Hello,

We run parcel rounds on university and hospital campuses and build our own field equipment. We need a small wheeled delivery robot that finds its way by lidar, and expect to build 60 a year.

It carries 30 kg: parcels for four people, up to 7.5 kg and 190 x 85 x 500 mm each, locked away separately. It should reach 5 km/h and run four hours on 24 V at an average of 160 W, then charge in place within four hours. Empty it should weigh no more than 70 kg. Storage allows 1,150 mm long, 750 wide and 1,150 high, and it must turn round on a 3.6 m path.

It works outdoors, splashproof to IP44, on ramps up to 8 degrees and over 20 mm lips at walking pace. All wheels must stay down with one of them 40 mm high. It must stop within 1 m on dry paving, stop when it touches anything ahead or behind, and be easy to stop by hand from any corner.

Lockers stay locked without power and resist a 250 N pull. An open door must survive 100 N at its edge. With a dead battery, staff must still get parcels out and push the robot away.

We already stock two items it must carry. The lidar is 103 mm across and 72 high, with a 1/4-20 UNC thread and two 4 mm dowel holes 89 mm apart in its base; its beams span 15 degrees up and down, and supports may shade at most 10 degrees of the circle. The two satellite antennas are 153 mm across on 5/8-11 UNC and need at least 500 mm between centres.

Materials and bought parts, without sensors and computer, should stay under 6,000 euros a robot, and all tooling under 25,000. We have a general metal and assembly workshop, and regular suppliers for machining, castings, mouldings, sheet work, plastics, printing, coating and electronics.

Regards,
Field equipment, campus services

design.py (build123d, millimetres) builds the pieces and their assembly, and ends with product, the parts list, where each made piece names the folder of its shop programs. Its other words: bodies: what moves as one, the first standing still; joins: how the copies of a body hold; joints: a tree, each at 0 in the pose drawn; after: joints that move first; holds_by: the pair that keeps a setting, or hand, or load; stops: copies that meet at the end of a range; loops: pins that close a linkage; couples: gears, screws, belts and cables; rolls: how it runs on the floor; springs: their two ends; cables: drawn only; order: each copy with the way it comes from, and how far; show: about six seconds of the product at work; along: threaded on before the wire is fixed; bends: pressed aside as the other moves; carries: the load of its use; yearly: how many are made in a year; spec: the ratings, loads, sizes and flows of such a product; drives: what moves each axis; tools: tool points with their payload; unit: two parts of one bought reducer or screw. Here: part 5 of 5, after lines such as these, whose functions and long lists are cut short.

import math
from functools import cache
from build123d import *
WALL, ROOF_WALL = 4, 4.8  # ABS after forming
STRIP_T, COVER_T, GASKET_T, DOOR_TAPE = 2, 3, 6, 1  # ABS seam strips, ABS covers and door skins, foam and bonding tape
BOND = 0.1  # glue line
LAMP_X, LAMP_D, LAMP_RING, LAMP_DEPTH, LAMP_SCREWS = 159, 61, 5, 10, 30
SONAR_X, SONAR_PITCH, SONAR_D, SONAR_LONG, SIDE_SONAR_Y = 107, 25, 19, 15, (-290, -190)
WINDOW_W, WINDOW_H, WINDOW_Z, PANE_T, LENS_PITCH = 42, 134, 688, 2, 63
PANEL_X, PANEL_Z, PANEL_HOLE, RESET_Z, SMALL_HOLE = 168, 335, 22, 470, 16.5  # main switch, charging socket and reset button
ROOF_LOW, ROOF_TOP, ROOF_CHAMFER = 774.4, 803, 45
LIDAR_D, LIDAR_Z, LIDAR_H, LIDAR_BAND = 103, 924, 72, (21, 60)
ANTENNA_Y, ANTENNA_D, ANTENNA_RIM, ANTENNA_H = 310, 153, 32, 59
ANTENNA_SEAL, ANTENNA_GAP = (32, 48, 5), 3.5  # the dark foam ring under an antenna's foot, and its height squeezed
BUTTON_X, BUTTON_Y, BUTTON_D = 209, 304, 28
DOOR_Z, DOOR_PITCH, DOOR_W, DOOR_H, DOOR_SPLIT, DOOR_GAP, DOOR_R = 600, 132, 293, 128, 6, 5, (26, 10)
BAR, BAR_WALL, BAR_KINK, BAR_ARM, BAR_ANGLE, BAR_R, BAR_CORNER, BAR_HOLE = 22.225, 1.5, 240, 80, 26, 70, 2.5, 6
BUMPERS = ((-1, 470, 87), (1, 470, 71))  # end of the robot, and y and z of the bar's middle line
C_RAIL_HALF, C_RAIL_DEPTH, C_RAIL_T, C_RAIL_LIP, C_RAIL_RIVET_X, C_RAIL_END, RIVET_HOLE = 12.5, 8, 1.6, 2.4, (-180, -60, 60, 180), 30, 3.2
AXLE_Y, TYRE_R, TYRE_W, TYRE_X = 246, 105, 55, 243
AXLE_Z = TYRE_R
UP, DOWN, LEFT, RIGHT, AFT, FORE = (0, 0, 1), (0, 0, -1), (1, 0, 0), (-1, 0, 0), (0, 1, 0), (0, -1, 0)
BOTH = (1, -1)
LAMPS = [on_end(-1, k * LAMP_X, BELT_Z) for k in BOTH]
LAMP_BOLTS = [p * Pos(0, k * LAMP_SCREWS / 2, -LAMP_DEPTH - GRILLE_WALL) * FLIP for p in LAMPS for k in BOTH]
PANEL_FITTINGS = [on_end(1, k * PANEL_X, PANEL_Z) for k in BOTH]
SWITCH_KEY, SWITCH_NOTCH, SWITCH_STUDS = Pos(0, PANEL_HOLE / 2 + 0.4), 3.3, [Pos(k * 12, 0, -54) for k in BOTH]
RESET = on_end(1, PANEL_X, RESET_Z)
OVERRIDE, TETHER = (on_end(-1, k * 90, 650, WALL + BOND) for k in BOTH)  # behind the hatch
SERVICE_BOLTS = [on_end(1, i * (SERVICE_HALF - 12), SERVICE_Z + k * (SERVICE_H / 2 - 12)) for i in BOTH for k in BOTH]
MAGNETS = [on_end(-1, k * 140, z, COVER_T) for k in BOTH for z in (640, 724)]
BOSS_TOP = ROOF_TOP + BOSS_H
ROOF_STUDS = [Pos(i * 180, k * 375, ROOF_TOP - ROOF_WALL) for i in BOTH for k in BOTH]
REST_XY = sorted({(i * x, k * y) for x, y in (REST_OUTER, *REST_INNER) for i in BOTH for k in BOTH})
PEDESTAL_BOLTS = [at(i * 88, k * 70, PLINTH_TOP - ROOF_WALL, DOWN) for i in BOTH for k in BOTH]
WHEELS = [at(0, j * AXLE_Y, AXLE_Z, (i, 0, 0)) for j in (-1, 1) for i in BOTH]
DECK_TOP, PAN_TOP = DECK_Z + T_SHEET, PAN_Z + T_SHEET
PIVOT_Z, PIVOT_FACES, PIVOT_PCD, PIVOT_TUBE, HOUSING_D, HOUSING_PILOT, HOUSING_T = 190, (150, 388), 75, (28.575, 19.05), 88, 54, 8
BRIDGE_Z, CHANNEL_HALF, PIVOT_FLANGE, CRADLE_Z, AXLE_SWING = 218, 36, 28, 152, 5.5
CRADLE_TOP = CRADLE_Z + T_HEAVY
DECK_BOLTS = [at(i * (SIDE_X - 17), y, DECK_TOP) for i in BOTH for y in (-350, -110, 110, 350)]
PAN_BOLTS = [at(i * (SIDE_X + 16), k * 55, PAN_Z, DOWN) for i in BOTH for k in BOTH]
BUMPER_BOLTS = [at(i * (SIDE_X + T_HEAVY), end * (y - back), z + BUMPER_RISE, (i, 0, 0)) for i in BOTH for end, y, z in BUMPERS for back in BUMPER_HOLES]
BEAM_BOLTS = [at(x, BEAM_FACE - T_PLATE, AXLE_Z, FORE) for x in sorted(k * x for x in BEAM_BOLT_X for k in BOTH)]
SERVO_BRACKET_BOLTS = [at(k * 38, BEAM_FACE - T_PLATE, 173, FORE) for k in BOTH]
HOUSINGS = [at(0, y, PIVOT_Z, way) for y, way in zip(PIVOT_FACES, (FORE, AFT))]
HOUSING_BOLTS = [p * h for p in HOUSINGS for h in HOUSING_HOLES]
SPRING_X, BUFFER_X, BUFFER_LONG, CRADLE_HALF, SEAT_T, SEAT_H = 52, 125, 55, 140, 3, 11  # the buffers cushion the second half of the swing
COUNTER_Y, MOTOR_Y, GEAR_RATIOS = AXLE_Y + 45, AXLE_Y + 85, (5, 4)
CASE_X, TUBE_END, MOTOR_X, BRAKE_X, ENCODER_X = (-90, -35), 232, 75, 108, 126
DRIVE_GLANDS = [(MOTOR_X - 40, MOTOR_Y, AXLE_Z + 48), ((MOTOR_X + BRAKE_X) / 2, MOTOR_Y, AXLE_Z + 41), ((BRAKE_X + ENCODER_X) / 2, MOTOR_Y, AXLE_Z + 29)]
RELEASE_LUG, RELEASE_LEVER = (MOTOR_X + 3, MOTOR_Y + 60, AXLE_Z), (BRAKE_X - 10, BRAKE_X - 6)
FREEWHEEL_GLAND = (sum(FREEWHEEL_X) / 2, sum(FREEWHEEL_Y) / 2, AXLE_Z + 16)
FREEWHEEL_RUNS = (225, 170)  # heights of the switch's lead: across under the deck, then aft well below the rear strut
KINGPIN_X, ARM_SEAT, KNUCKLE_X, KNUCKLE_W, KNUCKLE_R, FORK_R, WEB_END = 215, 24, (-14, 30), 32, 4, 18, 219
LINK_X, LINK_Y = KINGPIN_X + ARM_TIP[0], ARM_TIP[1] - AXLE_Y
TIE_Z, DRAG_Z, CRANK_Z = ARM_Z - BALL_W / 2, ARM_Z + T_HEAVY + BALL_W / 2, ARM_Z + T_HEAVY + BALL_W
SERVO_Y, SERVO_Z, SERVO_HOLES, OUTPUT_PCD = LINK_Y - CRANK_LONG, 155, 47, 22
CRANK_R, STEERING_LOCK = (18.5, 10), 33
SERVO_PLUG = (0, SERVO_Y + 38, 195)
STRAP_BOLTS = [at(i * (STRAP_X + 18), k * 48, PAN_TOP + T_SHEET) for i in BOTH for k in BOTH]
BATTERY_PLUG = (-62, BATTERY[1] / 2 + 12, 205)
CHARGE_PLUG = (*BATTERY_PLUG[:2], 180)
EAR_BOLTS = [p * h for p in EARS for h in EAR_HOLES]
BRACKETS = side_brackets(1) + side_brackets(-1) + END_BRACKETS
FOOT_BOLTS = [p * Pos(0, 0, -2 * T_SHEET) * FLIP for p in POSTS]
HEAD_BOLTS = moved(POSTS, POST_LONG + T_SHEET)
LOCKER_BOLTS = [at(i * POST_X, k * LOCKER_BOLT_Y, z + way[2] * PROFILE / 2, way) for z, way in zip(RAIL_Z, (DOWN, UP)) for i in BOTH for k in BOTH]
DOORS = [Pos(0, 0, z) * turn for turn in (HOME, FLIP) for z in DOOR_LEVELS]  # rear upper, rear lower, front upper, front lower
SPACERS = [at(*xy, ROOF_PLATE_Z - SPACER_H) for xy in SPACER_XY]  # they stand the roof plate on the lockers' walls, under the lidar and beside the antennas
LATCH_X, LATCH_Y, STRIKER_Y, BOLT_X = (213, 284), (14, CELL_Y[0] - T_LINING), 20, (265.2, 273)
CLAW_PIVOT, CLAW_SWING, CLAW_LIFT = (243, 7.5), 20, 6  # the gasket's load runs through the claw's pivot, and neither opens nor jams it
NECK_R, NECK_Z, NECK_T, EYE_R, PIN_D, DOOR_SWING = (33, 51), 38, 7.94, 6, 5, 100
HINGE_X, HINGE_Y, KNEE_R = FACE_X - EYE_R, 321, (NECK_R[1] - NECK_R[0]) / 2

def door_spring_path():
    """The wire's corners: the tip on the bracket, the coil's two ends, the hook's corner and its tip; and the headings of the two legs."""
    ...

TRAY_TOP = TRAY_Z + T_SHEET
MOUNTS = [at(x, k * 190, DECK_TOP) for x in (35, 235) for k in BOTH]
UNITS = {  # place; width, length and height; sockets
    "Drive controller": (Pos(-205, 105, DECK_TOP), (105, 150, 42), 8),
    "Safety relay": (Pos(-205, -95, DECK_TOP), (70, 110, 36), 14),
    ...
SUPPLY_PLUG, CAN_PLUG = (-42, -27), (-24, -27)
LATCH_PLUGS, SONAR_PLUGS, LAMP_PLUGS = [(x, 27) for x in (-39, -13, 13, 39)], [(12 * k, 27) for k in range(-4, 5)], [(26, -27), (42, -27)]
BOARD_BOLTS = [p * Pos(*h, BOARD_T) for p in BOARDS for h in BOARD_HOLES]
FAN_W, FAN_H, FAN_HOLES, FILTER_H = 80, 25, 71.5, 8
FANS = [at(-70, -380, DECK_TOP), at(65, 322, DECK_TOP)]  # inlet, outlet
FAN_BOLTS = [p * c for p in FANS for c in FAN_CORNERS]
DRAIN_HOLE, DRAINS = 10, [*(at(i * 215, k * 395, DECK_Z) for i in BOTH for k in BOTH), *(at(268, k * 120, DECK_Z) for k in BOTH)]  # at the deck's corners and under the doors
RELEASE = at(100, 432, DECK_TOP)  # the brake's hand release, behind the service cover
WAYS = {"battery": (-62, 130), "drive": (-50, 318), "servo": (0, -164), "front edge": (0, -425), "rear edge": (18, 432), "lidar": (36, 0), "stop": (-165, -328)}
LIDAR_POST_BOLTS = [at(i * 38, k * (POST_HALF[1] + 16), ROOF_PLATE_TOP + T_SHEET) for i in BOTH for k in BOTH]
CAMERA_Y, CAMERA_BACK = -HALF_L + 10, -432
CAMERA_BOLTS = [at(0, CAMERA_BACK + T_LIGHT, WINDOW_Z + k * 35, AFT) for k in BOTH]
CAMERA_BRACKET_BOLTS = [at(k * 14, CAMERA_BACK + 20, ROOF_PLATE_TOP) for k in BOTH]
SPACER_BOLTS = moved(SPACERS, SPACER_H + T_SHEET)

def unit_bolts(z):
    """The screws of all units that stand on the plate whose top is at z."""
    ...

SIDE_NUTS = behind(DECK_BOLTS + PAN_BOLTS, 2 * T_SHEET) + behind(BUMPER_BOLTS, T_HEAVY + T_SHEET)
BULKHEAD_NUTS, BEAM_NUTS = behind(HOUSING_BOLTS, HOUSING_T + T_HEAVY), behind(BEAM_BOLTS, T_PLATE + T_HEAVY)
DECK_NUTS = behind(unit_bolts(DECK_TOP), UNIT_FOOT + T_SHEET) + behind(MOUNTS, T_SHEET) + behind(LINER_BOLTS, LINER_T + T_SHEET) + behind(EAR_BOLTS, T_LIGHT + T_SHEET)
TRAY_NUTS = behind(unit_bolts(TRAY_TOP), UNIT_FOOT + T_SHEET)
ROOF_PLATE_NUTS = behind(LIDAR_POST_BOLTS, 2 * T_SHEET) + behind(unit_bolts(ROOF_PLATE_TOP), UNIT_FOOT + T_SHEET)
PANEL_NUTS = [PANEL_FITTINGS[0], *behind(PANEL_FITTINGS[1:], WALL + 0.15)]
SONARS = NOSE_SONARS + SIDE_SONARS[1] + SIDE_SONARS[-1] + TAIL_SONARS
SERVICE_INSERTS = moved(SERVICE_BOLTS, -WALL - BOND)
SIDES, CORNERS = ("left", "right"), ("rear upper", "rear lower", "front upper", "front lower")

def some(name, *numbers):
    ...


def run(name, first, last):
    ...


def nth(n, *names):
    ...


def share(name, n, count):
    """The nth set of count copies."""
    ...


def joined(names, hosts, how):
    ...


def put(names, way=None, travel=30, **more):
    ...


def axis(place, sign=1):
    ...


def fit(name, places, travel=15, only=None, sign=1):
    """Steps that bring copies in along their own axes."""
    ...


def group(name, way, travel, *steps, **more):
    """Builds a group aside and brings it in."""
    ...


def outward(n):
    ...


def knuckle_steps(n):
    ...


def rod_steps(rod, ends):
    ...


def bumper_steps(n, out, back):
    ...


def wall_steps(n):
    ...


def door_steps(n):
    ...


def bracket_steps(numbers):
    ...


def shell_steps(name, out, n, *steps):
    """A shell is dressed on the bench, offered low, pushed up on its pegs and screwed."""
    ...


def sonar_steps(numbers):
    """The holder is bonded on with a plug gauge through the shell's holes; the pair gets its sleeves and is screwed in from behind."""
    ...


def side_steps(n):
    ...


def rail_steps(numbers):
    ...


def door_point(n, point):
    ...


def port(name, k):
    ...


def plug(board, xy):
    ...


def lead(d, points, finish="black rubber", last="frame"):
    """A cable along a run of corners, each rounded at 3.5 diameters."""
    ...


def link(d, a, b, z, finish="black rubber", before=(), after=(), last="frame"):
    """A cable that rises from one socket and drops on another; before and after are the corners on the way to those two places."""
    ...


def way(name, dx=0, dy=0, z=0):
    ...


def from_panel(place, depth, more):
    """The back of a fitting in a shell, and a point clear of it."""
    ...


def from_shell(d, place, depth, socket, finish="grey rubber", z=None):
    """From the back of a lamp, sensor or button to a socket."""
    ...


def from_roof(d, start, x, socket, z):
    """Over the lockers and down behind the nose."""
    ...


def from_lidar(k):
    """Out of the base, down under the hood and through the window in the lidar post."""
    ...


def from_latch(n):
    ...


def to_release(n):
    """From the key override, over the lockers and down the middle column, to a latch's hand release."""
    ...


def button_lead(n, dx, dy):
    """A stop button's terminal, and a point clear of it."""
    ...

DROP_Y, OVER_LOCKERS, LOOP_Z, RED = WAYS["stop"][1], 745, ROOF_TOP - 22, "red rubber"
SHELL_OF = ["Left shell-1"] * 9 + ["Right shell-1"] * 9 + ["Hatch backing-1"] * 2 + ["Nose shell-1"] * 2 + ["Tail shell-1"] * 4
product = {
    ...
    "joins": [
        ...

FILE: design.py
        *joined(some("Stub axle", 1, 2), some("Knuckle", 1, 2), "press"), *joined(run("Hinge pin", 1, 4), run("Hinge bracket", 1, 4), "press"),
        *joined(some("Arm pin", 1, 2, 1, 2), some("Knuckle", 1, 2) + some("Steering arm", 1, 2), "press"), *joined(some("Crank pin", 1, 1), ["Crank-1", "Servo output-1"], "press"),
        # Methacrylate on metal and resin, solvent cement on ABS, acrylic tape under belts and seals; brackets, studs and pins are bonded in jigs that locate on the shells' trimmed edges
        # Lamps and panel fittings are bedded in silicone, which is not listed
        *joined(run("Shell bracket", 1, len(BRACKETS)), SHELL_OF, "glue"), *joined(run("Seam strip", 1, 4), nth(1, "Tail shell", "Nose shell", "Nose shell", "Tail shell"), "glue"),
        *joined([*nth(1, "Left belt", "Right belt", "Cover belt"), *some("Tail belt", 1, 2)], nth(1, "Left shell", "Right shell", "Service cover", "Tail shell", "Tail shell"), "glue"), ["Service frame-1", "Tail shell-1", "glue"],
        *joined([*some("Belt tab", 1, 2), *some("Grille end", 1, 2), "Grille middle-1", "Hatch backing-1"], "Nose shell-1", "glue"),
        *joined(run("Sensor holder", 1, 6), [f"{side} shell-1" for side in ("Left", "Right", "Tail") for _ in BOTH], "glue"),
        *joined(["Camera pane-1", *run("Backing magnet", 1, 4)], "Hatch backing-1", "glue"), *joined(run("Hatch magnet", 1, 4), "Hatch-1", "glue"),
        *joined(run("Door skin", 1, 4), run("Door tape", 1, 4), "glue"), *joined(run("Door tape", 1, 4), run("Door liner", 1, 4), "glue"), *joined(run("Door gasket", 1, 4), run("Door liner", 1, 4), "glue"),
        ["Battery pad-1", "Battery strap-1", "glue"], *joined(["Roof seal-1", "Pedestal seal-1", *some("Antenna seal", 1, 2), *run("Roof stud", 1, 4), *some("Roof pin", 1, 2), *run("Roof rest", 1, len(REST_XY))], "Roof-1", "glue"),
        *joined(nth(1, "Deck seal", "Lidar seal", "Service seal"), nth(1, "Deck", "Lidar", "Service frame"), "glue"),
        *joined(some("Sill seal", 1, 2) + run("Neck wiper", 1, 8), "Face frame-1", "glue"), *joined(run("Jamb seal", 1, 4), run("Stop strip", 1, 4), "glue"),
        *joined(run("Shelf rivet", 1, 24), ["Shelf-1"] * 12 + ["Shelf-3"] * 12, "stake"), *joined(run("Middle rivet", 1, 24), "Shelf-2", "stake"),
        *joined(run("Rail rivet", 1, 12), ["Bumper bar-1"] * 6 + ["Bumper bar-2"] * 6, "stake"),
        *joined(run("Back rivet", 1, 9), "Locker back-1", "stake"), *joined(run("Face rivet", 1, 9), "Face frame-1", "stake"),
        *joined(run("Back rivet", 1, 9), some("Shelf", 1, 2, 3) * 3, "stake"), *joined(run("Face rivet", 1, 9), some("Shelf", 1, 2, 3) * 3, "stake"),
        # Magnets and snaps
        *joined(run("Hatch magnet", 1, 4), run("Backing magnet", 1, 4), "magnet"), *joined(run("Wheel cover", 1, 4), run("Rim", 1, 4), "snap"),
        *joined(run("Grommet", 1, 7), ["Deck-1"] * 5 + ["Roof plate-1"] * 2, "snap"), *joined(run("Shelf grommet", 1, 3), run("Shelf", 1, 3), "snap"),
        *joined(run("Drain", 1, len(DRAINS)), "Deck-1", "snap"), *joined(some("Pin grommet", 1, 2), "Roof plate-1", "snap"), *joined(some("Roof pin", 1, 2), some("Pin grommet", 1, 2), "snap"),
        *joined(some("Safety edge", 1, 2), some("Edge rail", 1, 2), "snap")],

    "joints": [
        {"name": "axle swing", "type": "hinge", "on": "frame", "moves": "rear axle", "at": (0, AXLE_Y, PIVOT_Z), "axis": AFT, "range": [-AXLE_SWING, AXLE_SWING]},  # it follows uneven ground
        *[{"name": f"rear {side} wheel", "type": "hinge", "on": "rear axle", "moves": f"rear {side} wheel", "at": (k * (TYRE_X + TYRE_W / 2), AXLE_Y, AXLE_Z), "axis": LEFT} for k, side in zip(BOTH, SIDES)],
        {"name": "counter gear", "type": "hinge", "on": "rear axle", "moves": "counter gear", "at": (CASE_X[1], COUNTER_Y, AXLE_Z), "axis": LEFT},
        {"name": "drive rotor", "type": "hinge", "on": "rear axle", "moves": "drive rotor", "at": (CASE_X[1], MOTOR_Y, AXLE_Z), "axis": LEFT},
        {"name": "steering", "type": "hinge", "on": "frame", "moves": "crank", "at": (0, SERVO_Y, CRANK_Z), "axis": UP, "range": [-STEERING_LOCK, STEERING_LOCK]},
        *[{"name": f"{side} kingpin", "type": "hinge", "on": "frame", "moves": f"{side} knuckle", "at": (k * KINGPIN_X, -AXLE_Y, AXLE_Z), "axis": UP} for k, side in zip(BOTH, SIDES)],
        {"name": "drag link", "type": "hinge", "on": "crank", "moves": "drag link", "at": (0, LINK_Y, DRAG_Z), "axis": UP},
        {"name": "tie rod", "type": "hinge", "on": "left knuckle", "moves": "tie rod", "at": (LINK_X, LINK_Y, TIE_Z), "axis": UP},
        *[{"name": f"front {side} wheel", "type": "hinge", "on": f"{side} knuckle", "moves": f"front {side} wheel", "at": (k * (TYRE_X + TYRE_W / 2), -AXLE_Y, AXLE_Z), "axis": LEFT} for k, side in zip(BOTH, SIDES)],
        *[{"name": f"{corner} latch", "type": "hinge", "on": "frame", "moves": f"{corner} bolt", "at": door_point(n, (CLAW_PIVOT[0], STRIKER_Y + 1.5, CLAW_PIVOT[1])),
           "axis": FORE if n < 3 else AFT, "range": [0, CLAW_SWING]} for n, corner in enumerate(CORNERS, 1)],
        *[{"name": f"{corner} door", "type": "hinge", "on": "frame", "moves": f"{corner} door", "at": door_point(n, (HINGE_X, HINGE_Y, 0)), "axis": axis(DOORS[n - 1]), "range": [0, DOOR_SWING],
           "after": {f"{corner} latch": CLAW_SWING}, "holds_by": nth(n, "Latch bolt", "Striker")} for n, corner in enumerate(CORNERS, 1)],
        {"name": "lidar", "type": "hinge", "on": "frame", "moves": "lidar rotor", "at": (0, 0, LIDAR_Z + sum(LIDAR_BAND) / 2), "axis": UP}],
    "loops": [{"between": ["drag link", "left knuckle"], "at": (LINK_X, LINK_Y, DRAG_Z), "axis": UP}, {"between": ["tie rod", "right knuckle"], "at": (-LINK_X, LINK_Y, TIE_Z), "axis": UP}],
    "couples": [{"follows": "rear right wheel", "drive": "rear left wheel", "ratio": 1, "between": ["Right half shaft-1", "Left half shaft-1"], "unit": True},
                {"follows": "counter gear", "drive": "rear left wheel", "ratio": -GEAR_RATIOS[0], "between": ["Counter gear-1", "Left half shaft-1"], "unit": True},
                {"follows": "drive rotor", "drive": "counter gear", "ratio": -GEAR_RATIOS[1], "between": ["Drive rotor-1", "Counter gear-1"], "unit": True}],
    "stops": [*[{"joint": "axle swing", "at": angle, "between": ["Cradle-1", f"{side} chassis side-1"]} for side, angle in (("Left", -AXLE_SWING), ("Right", AXLE_SWING))],
              *[{"joint": f"{corner} door", "at": DOOR_SWING, "between": [f"Gooseneck-{2 * n}", f"Stop strip-{n}"]} for n, corner in enumerate(CORNERS, 1)]],
    "bends": [[f"Buffer-{n}", "Cradle-1"] for n in (1, 2)],
    "springs": [*[{"copy": f"Axle spring-{n}", "from": ["rear axle", (k * SPRING_X, AXLE_Y, CRADLE_TOP + SEAT_T)], "to": ["frame", (k * SPRING_X, AXLE_Y, BRIDGE_Z - SEAT_T)]} for n, k in enumerate(BOTH, 1)],
                *[{"copy": f"Door spring-{n}", "from": ["frame", door_point(n, door_spring_path()[0][0])], "to": [f"{corner} door", door_point(n, door_spring_path()[0][-1])]} for n, corner in enumerate(CORNERS, 1)]],
    "drives": [
        # 1.27 N m at 3000 rpm, 20:1, nine tenths efficient; the differential shares it between both rear wheels; listed on one
        {"joint": "rear left wheel", "by": ["Drive stator-1", "Drive rotor-1"], "rated": 22.8, "peak": 40, "speed": 900, "brake": True},
        {"joint": "steering", "by": ["Steering servo-1", "Servo output-1"], "rated": 10, "peak": 20, "speed": 60},
        {"joint": "lidar", "by": ["Lidar-1", "Lidar rotor-1"], "rated": 0.01, "peak": 0.03, "speed": 3600},
        *[{"joint": f"{corner} latch", "by": nth(n, "Latch", "Latch bolt"), "rated": 1, "peak": 2, "speed": 100} for n, corner in enumerate(CORNERS, 1)]],
    "rolls": {"along": FORE, "wheels": [[f"{end} {side} wheel", f"Tyre-{2 * j + i + 1}"] for j, end in enumerate(("front", "rear")) for i, side in enumerate(SIDES)]},
    "tools": [{"on": "Shelf-2", "at": (0, 0, DOOR_Z), "payload_kg": 30}],  # 7.5 kg in each of the four lockers; listed at their middle
    "carries": [{"on": ["Shelf-1", "Shelf-2"], "newtons": 300}],

    # Rails: 24 V, 60 A from the battery through breaker and main switch to the fuse box; behind the contactor's two poles, 24 V, 50 A peak (40 A fuse)
    # for the drive controller and 24 V, 5 A (7.5 A fuse) for the steering servo; 19 V, 5 A for the computer; 12 V, 6 A for lidar, router, both boards
    # and both fans; 5 V, 3 A for the satellite receiver. Each converter and the safety relay has a fuse of its own.
    # Charging: 29 V, 10 A from the socket through the charge guard to the pack's own charge port, so it works with the main switch off and the socket's pins stay dead.
    # The 8 mm cables are single cores of 10 mm2, red out and black back; each lamp has two thin leads, and all other supply cables hold both poles.
    # Camera and inertial unit live on the computer's USB.
    # Cables are tied to deck and frame every 150 mm and end in plugs, with slack to set a shell down; ties, plugs and slack are not drawn
    # Drive motor (3 x 4 mm2) and encoder: drive controller, through the drive grommet. Steering motor and encoder: the servo's own driver, on CAN.
    # Brake coil, 24 V 0.6 A with its own varistor: from the drive controller's brake output through two contacts of the safety relay, one in each lead.
    # Four stop buttons in series, the computer's watchdog and the charging socket's pilot: safety relay. It stops the motor electrically while the steering still works,
    # and 0.5 s later drops the contactor and opens the brake's leads, so the brake falls in even while the rolling motor feeds the controller.
    # Freewheel switch: safety relay, which withholds both enables and the reset as long as the hand release is drawn.
    # The relay restarts only from the reset button, with the charger unplugged, the hand release back and the contactor's mirror contact closed.
    # Safety edges: safety relay. A pressed edge stops the robot and takes away the controller's enable toward that end only, so it can back off at a crawl.
    # Bowden cables: from the key behind the hatch to the four latches' hand releases, and from the handle behind the service cover to the brake's.
    # Latch motors and state switches: lock board. Ultrasonic pairs and ring lamps: sensor board. Lidar: router. Antennas: satellite receiver.
    "cables": [
        *[link(8, way("battery", dx), socket, z, finish, [Vector(BATTERY_PLUG) + Vector(dx, 0), way("battery", dx, z=BATTERY_PLUG[2])])
          for dx, socket, z, finish in ((4.5, port("Breaker", 1), 372, RED), (-4.5, port("Fuse box", 5), 342, "black rubber"))],
        lead(8, [port("Breaker", 0), (port("Breaker", 0).X, port("Breaker", 0).Y, 372), (100, 320, 380), *from_panel(PANEL_FITTINGS[0] * SWITCH_STUDS[0], 0, 70)[::-1]], RED),
        lead(8, [*from_panel(PANEL_FITTINGS[0] * SWITCH_STUDS[1], 0, 95), (130, 290, 398), (port("Fuse box", 0).X, 315, 398), (port("Fuse box", 0).X, port("Fuse box", 0).Y, 398), port("Fuse box", 0)], RED),
        link(6, from_panel(PANEL_FITTINGS[1] * Pos(3, 0), 36, 110)[1], port("Charge guard", 0), PANEL_Z, RED, from_panel(PANEL_FITTINGS[1] * Pos(3, 0), 36, 110)[:1]),
        link(6, port("Charge guard", 1), way("battery", 0, 7), 326, RED, after=[way("battery", 0, 7, CHARGE_PLUG[2]), CHARGE_PLUG]),
        from_shell(3, PANEL_FITTINGS[1] * Pos(-4, 0), 36, port("Safety relay", 11), "yellow rubber"), from_shell(3, RESET, 26, port("Safety relay", 10), "yellow rubber", 400),
        lead(5, [(RELEASE * Pos(0, 0, -26)).position, (RELEASE * Pos(0, 0, -75)).position, (50, 425, 140), (50, *RELEASE_LUG[1:]), RELEASE_LUG], last="rear axle"),
        *[to_release(n) for n in range(1, 5)],
        lead(1, [(TETHER * Pos(0, 0, z)).position for z in (WALL + BOND - COVER_T, -120)], "stainless steel"),  # the hatch's tether, with a stop on its inner end
        link(8, port("Fuse box", 2), port("Contactor", 2), 352, RED), link(8, port("Contactor", 0), port("Drive controller", 4), 348, RED), link(8, port("Fuse box", 4), port("Drive controller", 5), 372),
        link(6, port("Fuse box", 1), port("Contactor", 5), 334, RED), link(5, port("Fuse box", 6), port("19 V converter", 1), 378, RED), link(5, port("Fuse box", 7), port("12 V converter", 3), 368, RED),
        link(4, port("Fuse box", 8), port("5 V converter", 1), 360, RED), link(4, port("Fuse box", 9), port("Safety relay", 9), 386, RED),
        *[link(d, socket, way("drive", 0, dy), z, after=[way("drive", 0, dy, low), (gland[0], WAYS["drive"][1] + dy, low), gland], last="rear axle")
          for d, socket, dy, z, low, gland in zip((10, 4, 4), (port("Drive controller", 3), port("Safety relay", 5), port("Drive controller", 6)), (0, 8, -8), (360, 392, 332), (214, 232, 232), DRIVE_GLANDS)],
        link(4, port("Drive controller", 7), port("Safety relay", 6), 340),
        link(3, port("Safety relay", 12), way("drive", -5.5, 7), 398, "yellow rubber", last="rear axle",
             after=[way("drive", -5.5, 7, FREEWHEEL_RUNS[0]), *[(FREEWHEEL_GLAND[0], WAYS["drive"][1] + 7, z) for z in FREEWHEEL_RUNS], (*FREEWHEEL_GLAND[:2], FREEWHEEL_RUNS[1]), FREEWHEEL_GLAND]),
        link(6, port("Contactor", 3), way("servo", 4), 345, RED, after=[way("servo", 4, z=SERVO_PLUG[2]), (4, *SERVO_PLUG[1:])]),
        link(4, port("Computer", 0), way("servo", -4), 366, "blue rubber", after=[way("servo", -4, z=SERVO_PLUG[2]), (-4, *SERVO_PLUG[1:])]),
        link(3, port("Safety relay", 8), port("Contactor", 1), 334, "yellow rubber"), link(3, port("Safety relay", 3), port("Drive controller", 0), 330, "yellow rubber"),
        link(3, port("Computer", 1), port("Safety relay", 7), 360, "yellow rubber"),
        *[link(4, way(name, dy=-end * 40), port("Safety relay", k), z, "yellow rubber", [(0, end * (y + BAR / 2 + C_RAIL_DEPTH), low), (0, end * (y - 22), low), way(name, z=low + 30), way(name, z=z)])
          for name, k, z, (end, y, low) in zip(("front edge", "rear edge"), (4, 2), (342, 404), BUMPERS)],
        link(3, way("stop", -4), port("Safety relay", 0), 350, "yellow rubber", [*button_lead(3, 0, -1), way("stop", -4, z=LOOP_Z)]),
        lead(3, [*button_lead(3, 1, 0), (0, -BUTTON_Y - 30, LOOP_Z), *button_lead(0, -1, 0)[::-1]], "yellow rubber"), lead(3, [*button_lead(0, 0, 1), *button_lead(1, 0, -1)[::-1]], "yellow rubber"),
        lead(3, [*button_lead(1, -1, 0), (0, BUTTON_Y + 30, LOOP_Z), *button_lead(2, 1, 0)[::-1]], "yellow rubber"),
        link(3, way("stop", 4), port("Safety relay", 1), 356, "yellow rubber", [*button_lead(2, 0, -1), way("stop", 4, 60, LOOP_Z + 8), way("stop", 4, z=LOOP_Z + 8)]),
        link(5, port("19 V converter", 0), port("Computer", 5), 374, RED), link(4, port("5 V converter", 0), port("Satellite receiver", 1), 340, RED),
        link(4, port("12 V converter", 7), port("Router", 0), 357, RED),
        *[link(4, port("12 V converter", k), plug(board, SUPPLY_PLUG), z, RED) for board, k, z in ((0, 2, 352), (1, 6, 346))],
        *[link(3, port("12 V converter", k), (p * Pos(0, FAN_W / 2 - 1, FAN_H)).position, z, RED) for p, k, z in zip(FANS, (0, 1), (326, 392))],
        link(4, port("Computer", 2), port("Drive controller", 1), 382, "blue rubber"), link(3, port("Computer", 3), plug(1, CAN_PLUG), 364, "blue rubber"),
        link(3, plug(1, (CAN_PLUG[0] + 2.5, CAN_PLUG[1])), plug(0, CAN_PLUG), 322, "blue rubber"),
        link(5, port("Computer", 4), port("Router", 2), 370, "blue rubber"), link(4, port("Computer", 9), port("Satellite receiver", 0), 364),
        link(4, (0, -385, 0), port("Computer", 6), 400, before=[(0, CAMERA_BACK, WINDOW_Z), (0, -385, WINDOW_Z)]),
        from_roof(5, from_lidar(-1), 48, port("Router", 3), 408), from_roof(4, from_lidar(1), 30, port("12 V converter", 4), 394),
        from_roof(4, [port("Inertial unit", 0), (0, 0, ROOF_TOP + 12), way("lidar", -4, 0, ROOF_TOP + 12)], 20, port("Computer", 7), 388),
        *[link(5, (0, k * ANTENNA_Y, 0), port("Satellite receiver", n), 414, before=[(0, k * ANTENNA_Y, BOSS_TOP + ANTENNA_GAP + 18)]) for k, n in ((-1, 2), (1, 3))],
        *[from_latch(n) for n in range(1, 5)],
        *[from_shell(3, place, SONAR_LONG + 18, plug(1, xy)) for place, xy in zip(SONARS, SONAR_PLUGS)],
        *[from_shell(2, place * Pos(0, 2 * k, 0), LAMP_DEPTH + 6, plug(1, (x - 1.25 * k, y)), finish) for place, (x, y) in zip(LAMPS, LAMP_PLUGS) for k, finish in zip(BOTH, (RED, "black rubber"))]],

    "order": [
        # Chassis
        put("Left chassis side-1"), put(["Front bulkhead-1", *some("Pivot bulkhead", 1, 2), *run("Strut", 1, 3)], RIGHT),
        *group("spring bridge", RIGHT, 30, put("Spring bridge-1"), put(some("Buffer nut", 1, 2) + some("Seat nut", 1, 2), UP, 40)), put("Right chassis side-1", RIGHT),
        put(some("Outrigger", 1, 2) + some("Sill arm", 1, 2), LEFT), put(some("Outrigger", 3, 4) + some("Sill arm", 3, 4), RIGHT),
        *fit("Side nut", SIDE_NUTS, 5), put(run("Shell nut", 1, 4), UP, 5), *fit("Bulkhead nut", BULKHEAD_NUTS, 5),
        put(some("Spring seat", 3, 4) + some("Buffer", 1, 2), DOWN), put(some("Seat screw", 3, 4), DOWN),
        # Rear axle
        *group("rear axle", DOWN, 170,
               put([*nth(1, "Axle case", "Left half shaft", "Right half shaft", "Counter gear", "Drive rotor", "Drive stator", "Drive brake", "Drive encoder", "Freewheel switch"), *run("Axle bearing", 1, 4), *some("Axle seal", 1, 2)]),
               *group("cradle", UP, 30, put("Cradle-1"), put("Pivot shaft-1", AFT, 170)), put(some("Axle pin", 1, 2) + run("Axle washer", 1, 4), UP), put(run("Axle screw", 1, 4), UP),
               put(some("Spring seat", 1, 2), UP), put(some("Seat screw", 1, 2), UP), put(some("Axle spring", 1, 2), UP),
               *[step for n in (1, 2) for step in (put(f"Key-{n}", tuple(Plane(WHEELS[n + 1]).x_dir), 10), put(f"Rear hub-{n}", outward(n), 55), put(f"Hub washer-{n + 2}", outward(n)), put(f"Hub nut-{n + 2}", outward(n)))]),
        put("Pivot shim-1", FORE),
        *[step for n, out in ((1, FORE), (2, AFT)) for step in group(f"housing {n}", out, 30, put(f"Pivot housing-{n}"), put(nth(n, "Pivot inner ring", "Pivot outer ring"), axis(HOUSINGS[n - 1], -1)))],
        *fit("Housing screw", HOUSING_BOLTS, 35),
        # Front axle and steering
        put("Front beam-1", DOWN, 100), *fit("Beam screw", BEAM_BOLTS, 25), *fit("Beam nut", BEAM_NUTS), *knuckle_steps(1), *knuckle_steps(2),
        *group("servo", UP, 120, put("Servo bracket-1"), put(some("Servo bracket nut", 1, 2), AFT, 5), put(some("Lock stop", 1, 2), DOWN), put(some("Lock stop nut", 1, 2), UP),
               put(["Steering servo-1", "Servo output-1"], UP), put(run("Servo screw", 1, 4), DOWN), put("Crank-1", DOWN), put([*run("Crank screw", 1, 4), "Crank pin-1"], DOWN)),
        *fit("Servo bracket screw", SERVO_BRACKET_BOLTS),
        *group("drag link", None, 0, *rod_steps("Drag link-1", (3, 4)), path=[(24, 0, 0), (0, 0, 3), (210, 0, 0)]), put("Link screw-2", DOWN, 35), put("Link nut-3", UP),
        *group("tie rod", DOWN, 70, *rod_steps("Tie rod-1", (1, 2))), put(["Long link screw-1", "Link screw-1"], UP, 45), put(some("Link nut", 1, 2), DOWN),
        # Bumpers
        *bumper_steps(1, FORE, AFT), *bumper_steps(2, AFT, FORE), *fit("Bumper screw", BUMPER_BOLTS),
        # Deck and electrics
        *group("deck", UP, 40, put("Deck-1"), *fit("Deck nut", DECK_NUTS, 5), put([*run("Shell nut", 5, 8), "Deck seal-1"], UP, 10), put(run("Grommet", 1, 5) + run("Drain", 1, len(DRAINS)), UP, 15), put([*run("Shell ear", 1, 4), "Release handle-1"], UP), *fit("Ear screw", EAR_BOLTS), put("Release nut-1", DOWN),
               put(some("Fan", 1, 2), UP), put(some("Fan filter", 1, 2), DOWN), *fit("Fan screw", FAN_BOLTS, 40),
               put(nth(1, *list(UNITS)[:9]), UP), *fit("Deck unit screw", unit_bolts(DECK_TOP)), *fit("Rubber mount", MOUNTS)),
        *fit("Deck screw", DECK_BOLTS),
        *group("tray", UP, 40, put("Tray-1"), *fit("Tray nut", TRAY_NUTS, 5), put(run("Standoff", 1, 8), DOWN, 12), put(nth(1, *list(UNITS)[9:12], "Lock board", "Sensor board"), UP),
               *fit("Tray unit screw", unit_bolts(TRAY_TOP)), *fit("Board screw", BOARD_BOLTS)),
        put(run("Tray screw", 1, 4), UP),
        # Upper frame, lockers and doors
        *group("upper frame", UP, 120,
               put("Cross rail-1"), put("Post-1", LEFT), put("Post-3", RIGHT), put(some("Rail", 1, 2), FORE), put(some("Post", 2, 4), FORE), put("Cross rail-2", DOWN),
               *rail_steps((1, 2, 3, 4, 9, 10, 11, 12)),
               *group("locker", UP, 330, put("Shelf-1"), put([*run("Shelf nut", 1, 4), "Shelf grommet-1"], UP, 6), *wall_steps(2), *wall_steps(4), put(run("Shelf rivet", 1, 12), UP, 150),
                      put("Shelf-2", UP), put("Shelf grommet-2", UP, 6), put(run("Middle rivet", 1, 12), UP, 8), *wall_steps(1), *wall_steps(3), put(run("Middle rivet", 13, 24), UP, 150),
                      *group("top shelf", UP, 30, put("Shelf-3"), put(run("Shelf nut", 5, 8) + run("Spacer nut", 1, len(SPACERS)), DOWN, 5), put("Shelf grommet-3", UP, 6)), put(run("Shelf rivet", 13, 24), UP, 8),
                      put("Locker back-1", RIGHT), put(run("Back rivet", 1, 9), RIGHT, 8),
                      *group("face frame", LEFT, 30, put("Face frame-1"), put(run("Face nut", 1, 8) + run("Neck wiper", 1, 8), RIGHT, 5)), put(run("Face rivet", 1, 9), LEFT, 8)),
               put(some("Rail", 3, 4), UP, 50), *rail_steps((5, 6, 7, 8)), *fit("Locker washer", LOCKER_BOLTS, 5), *fit("Locker screw", LOCKER_BOLTS, 30),
               *[step for n in range(1, 5) for step in door_steps(n)], put(some("Sill seal", 1, 2), LEFT), put(run("Roof spacer", 1, len(SPACERS)), UP)),
        *fit("Foot screw", FOOT_BOLTS, 25),

        # Roof plate and sensors
        *group("roof plate", UP, 160, put("Roof plate-1"), *fit("Roof plate nut", ROOF_PLATE_NUTS, 5), put(some("Grommet", 6, 7) + some("Pin grommet", 1, 2), UP, 8),
               put(["Inertial unit-1", *some("Antenna stalk", 1, 2)], UP), put(some("Inertial unit screw", 1, 2), UP), put(some("Stalk nut", 1, 2), DOWN),
               *group("lidar", UP, 40, put("Lidar post-1"), put(some("Lidar dowel", 1, 2), UP), put(nth(1, "Lidar", "Lidar window", "Lidar rotor"), UP), put("Lidar washer-1", DOWN),
                      put("Lidar screw-1", DOWN), put("Lidar seal-1", in_place="wound")),
               *fit("Lidar post screw", LIDAR_POST_BOLTS),
               *group("camera", DOWN, 30, put("Camera bracket-1"), put(some("Camera bracket nut", 1, 2), DOWN, 5), put("Camera-1", FORE), *fit("Camera screw", CAMERA_BOLTS)),
               *fit("Camera bracket screw", CAMERA_BRACKET_BOLTS)),
        *fit("Head screw", HEAD_BOLTS, 20), *fit("Spacer screw", SPACER_BOLTS),
        # Liners, nose and tail
        put(some("Arch liner", 1, 3), LEFT, 130), put(some("Arch liner", 2, 4), RIGHT, 130),
        *[put(share("Liner screw", n, 2), path=[(0, 0, -12), tuple(130 * v for v in outward(n))]) for n in range(1, 5)],
        *shell_steps("nose", FORE, 3, put("Nose shell-1"), put(["Hatch backing-1", "Grille middle-1", *some("Seam strip", 2, 3)], AFT), put(some("Grille end", 1, 2), AFT), put(some("Belt tab", 1, 2) + ["Camera pane-1"], FORE),
               put("Override lock-1", axis(OVERRIDE), 55), put("Override nut-1", axis(OVERRIDE, -1), 55),
               *fit("Backing magnet", MAGNETS, 8, sign=-1), *sonar_steps((1, 2, 3)), *[put(nth(n, "Lamp", "Lamp ring"), axis(LAMPS[n - 1])) for n in (1, 2)],
               *fit("Lamp screw", LAMP_BOLTS), *bracket_steps(range(19, 23))),
        *shell_steps("tail", AFT, 4, put("Tail shell-1"), put(["Service frame-1", *some("Seam strip", 1, 4)], FORE), *fit("Service insert", SERVICE_INSERTS, 8), put([*some("Tail belt", 1, 2), "Service seal-1"], AFT), *sonar_steps((8, 9)),
               put("Reset button-1", axis(RESET), 30), put("Reset nut-1", axis(RESET, -1), 30),
               put("Main switch-1", axis(PANEL_FITTINGS[0], -1), 40), put("Charging socket-1", axis(PANEL_FITTINGS[1]), 40), *fit("Panel nut", PANEL_NUTS, 35), *bracket_steps(range(23, 27))),
        # Roof
        *group("roof", UP, 240, put("Roof-1"), put(["Roof seal-1", *run("Roof stud", 1, 4), *some("Roof pin", 1, 2), *run("Roof rest", 1, len(REST_XY))], DOWN), put(run("Setting nut", 1, 4), DOWN),
               put(run("Stud washer", 1, 4), DOWN), put(run("Stud sleeve", 1, 4), DOWN), put(["Pedestal seal-1", *some("Antenna seal", 1, 2)], UP),
               *[put(nth(n, "Stop button", "Button head"), UP) for n in range(1, 5)], put(run("Button nut", 1, 4), DOWN),
               *group("pedestal", UP, 30, put("Disc-1"), put(some("Disc insert", 1, 2), DOWN, 8), put(some("Stay", 1, 2), DOWN), put("Pedestal-1", DOWN), put(some("Stay screw", 1, 2), DOWN)),
               *fit("Pedestal screw", PEDESTAL_BOLTS, 20)),
        *[put(f"{name}-{n + first}", path=[(0, 0, -12), (math.copysign(160, p.position.X), 0, 0)]) for name, first in (("Stud washer", 4), ("Roof nut", 0)) for n, p in enumerate(ROOF_STUDS, 1)],
        put(some("Antenna", 1, 2), UP),
        # Battery, side shells, wheels and covers. The pack is charged in place; to renew it, the robot is raised on stands under its chassis sides and the pan is lowered
        *group("battery", DOWN, 200, put("Belly pan-1"), put(run("Strap nut", 1, 4), DOWN, 5), put("Battery-1", UP),
               *group("strap", UP, 180, put("Battery strap-1"), put("Battery pad-1", DOWN)), *fit("Strap screw", STRAP_BOLTS)),
        *fit("Pan screw", PAN_BOLTS), *side_steps(1), *side_steps(2),
        *[step for n in range(1, 5) for step in (put(nth(n, "Rim", "Tyre"), outward(n), 90), put(share("Wheel screw", n, 4), outward(n)), put(f"Wheel cover-{n}", outward(n)))],
        *group("hatch", FORE, 20, put("Hatch-1"), *fit("Hatch magnet", MAGNETS, 8, sign=-1)), *group("service cover", AFT, 30, put("Service cover-1"), put("Cover belt-1", AFT)), *fit("Service screw", SERVICE_BOLTS)],

    "show": [{"move": {"roll": 350, "steering": 30, "lidar": 720}, "seconds": 1.4}, {"move": {"roll": 700, "steering": -30, "lidar": 1440}, "seconds": 1.4},
             {"move": {"roll": 900, "steering": 0, "lidar": 2160}, "seconds": 1},
             {"move": {f"{corner} latch": CLAW_SWING for corner in CORNERS}, "light": True, "seconds": 0.3},
             {"move": {f"{corner} door": DOOR_SWING for corner in CORNERS}, "seconds": 1.2}, {"move": {f"{corner} door": 0 for corner in CORNERS}, "seconds": 1},
             {"move": {f"{corner} latch": 0 for corner in CORNERS}, "seconds": 0.2}],
    # IP44 is that of the body above the deck; the chassis below is open, with sealed drives, battery and ball bearings and dry-running kingpins; listed as one rating
    "spec": {"grams": 70000, "volts": 24, "watts": 160, "run_hours": 4, "ip": 44},
}
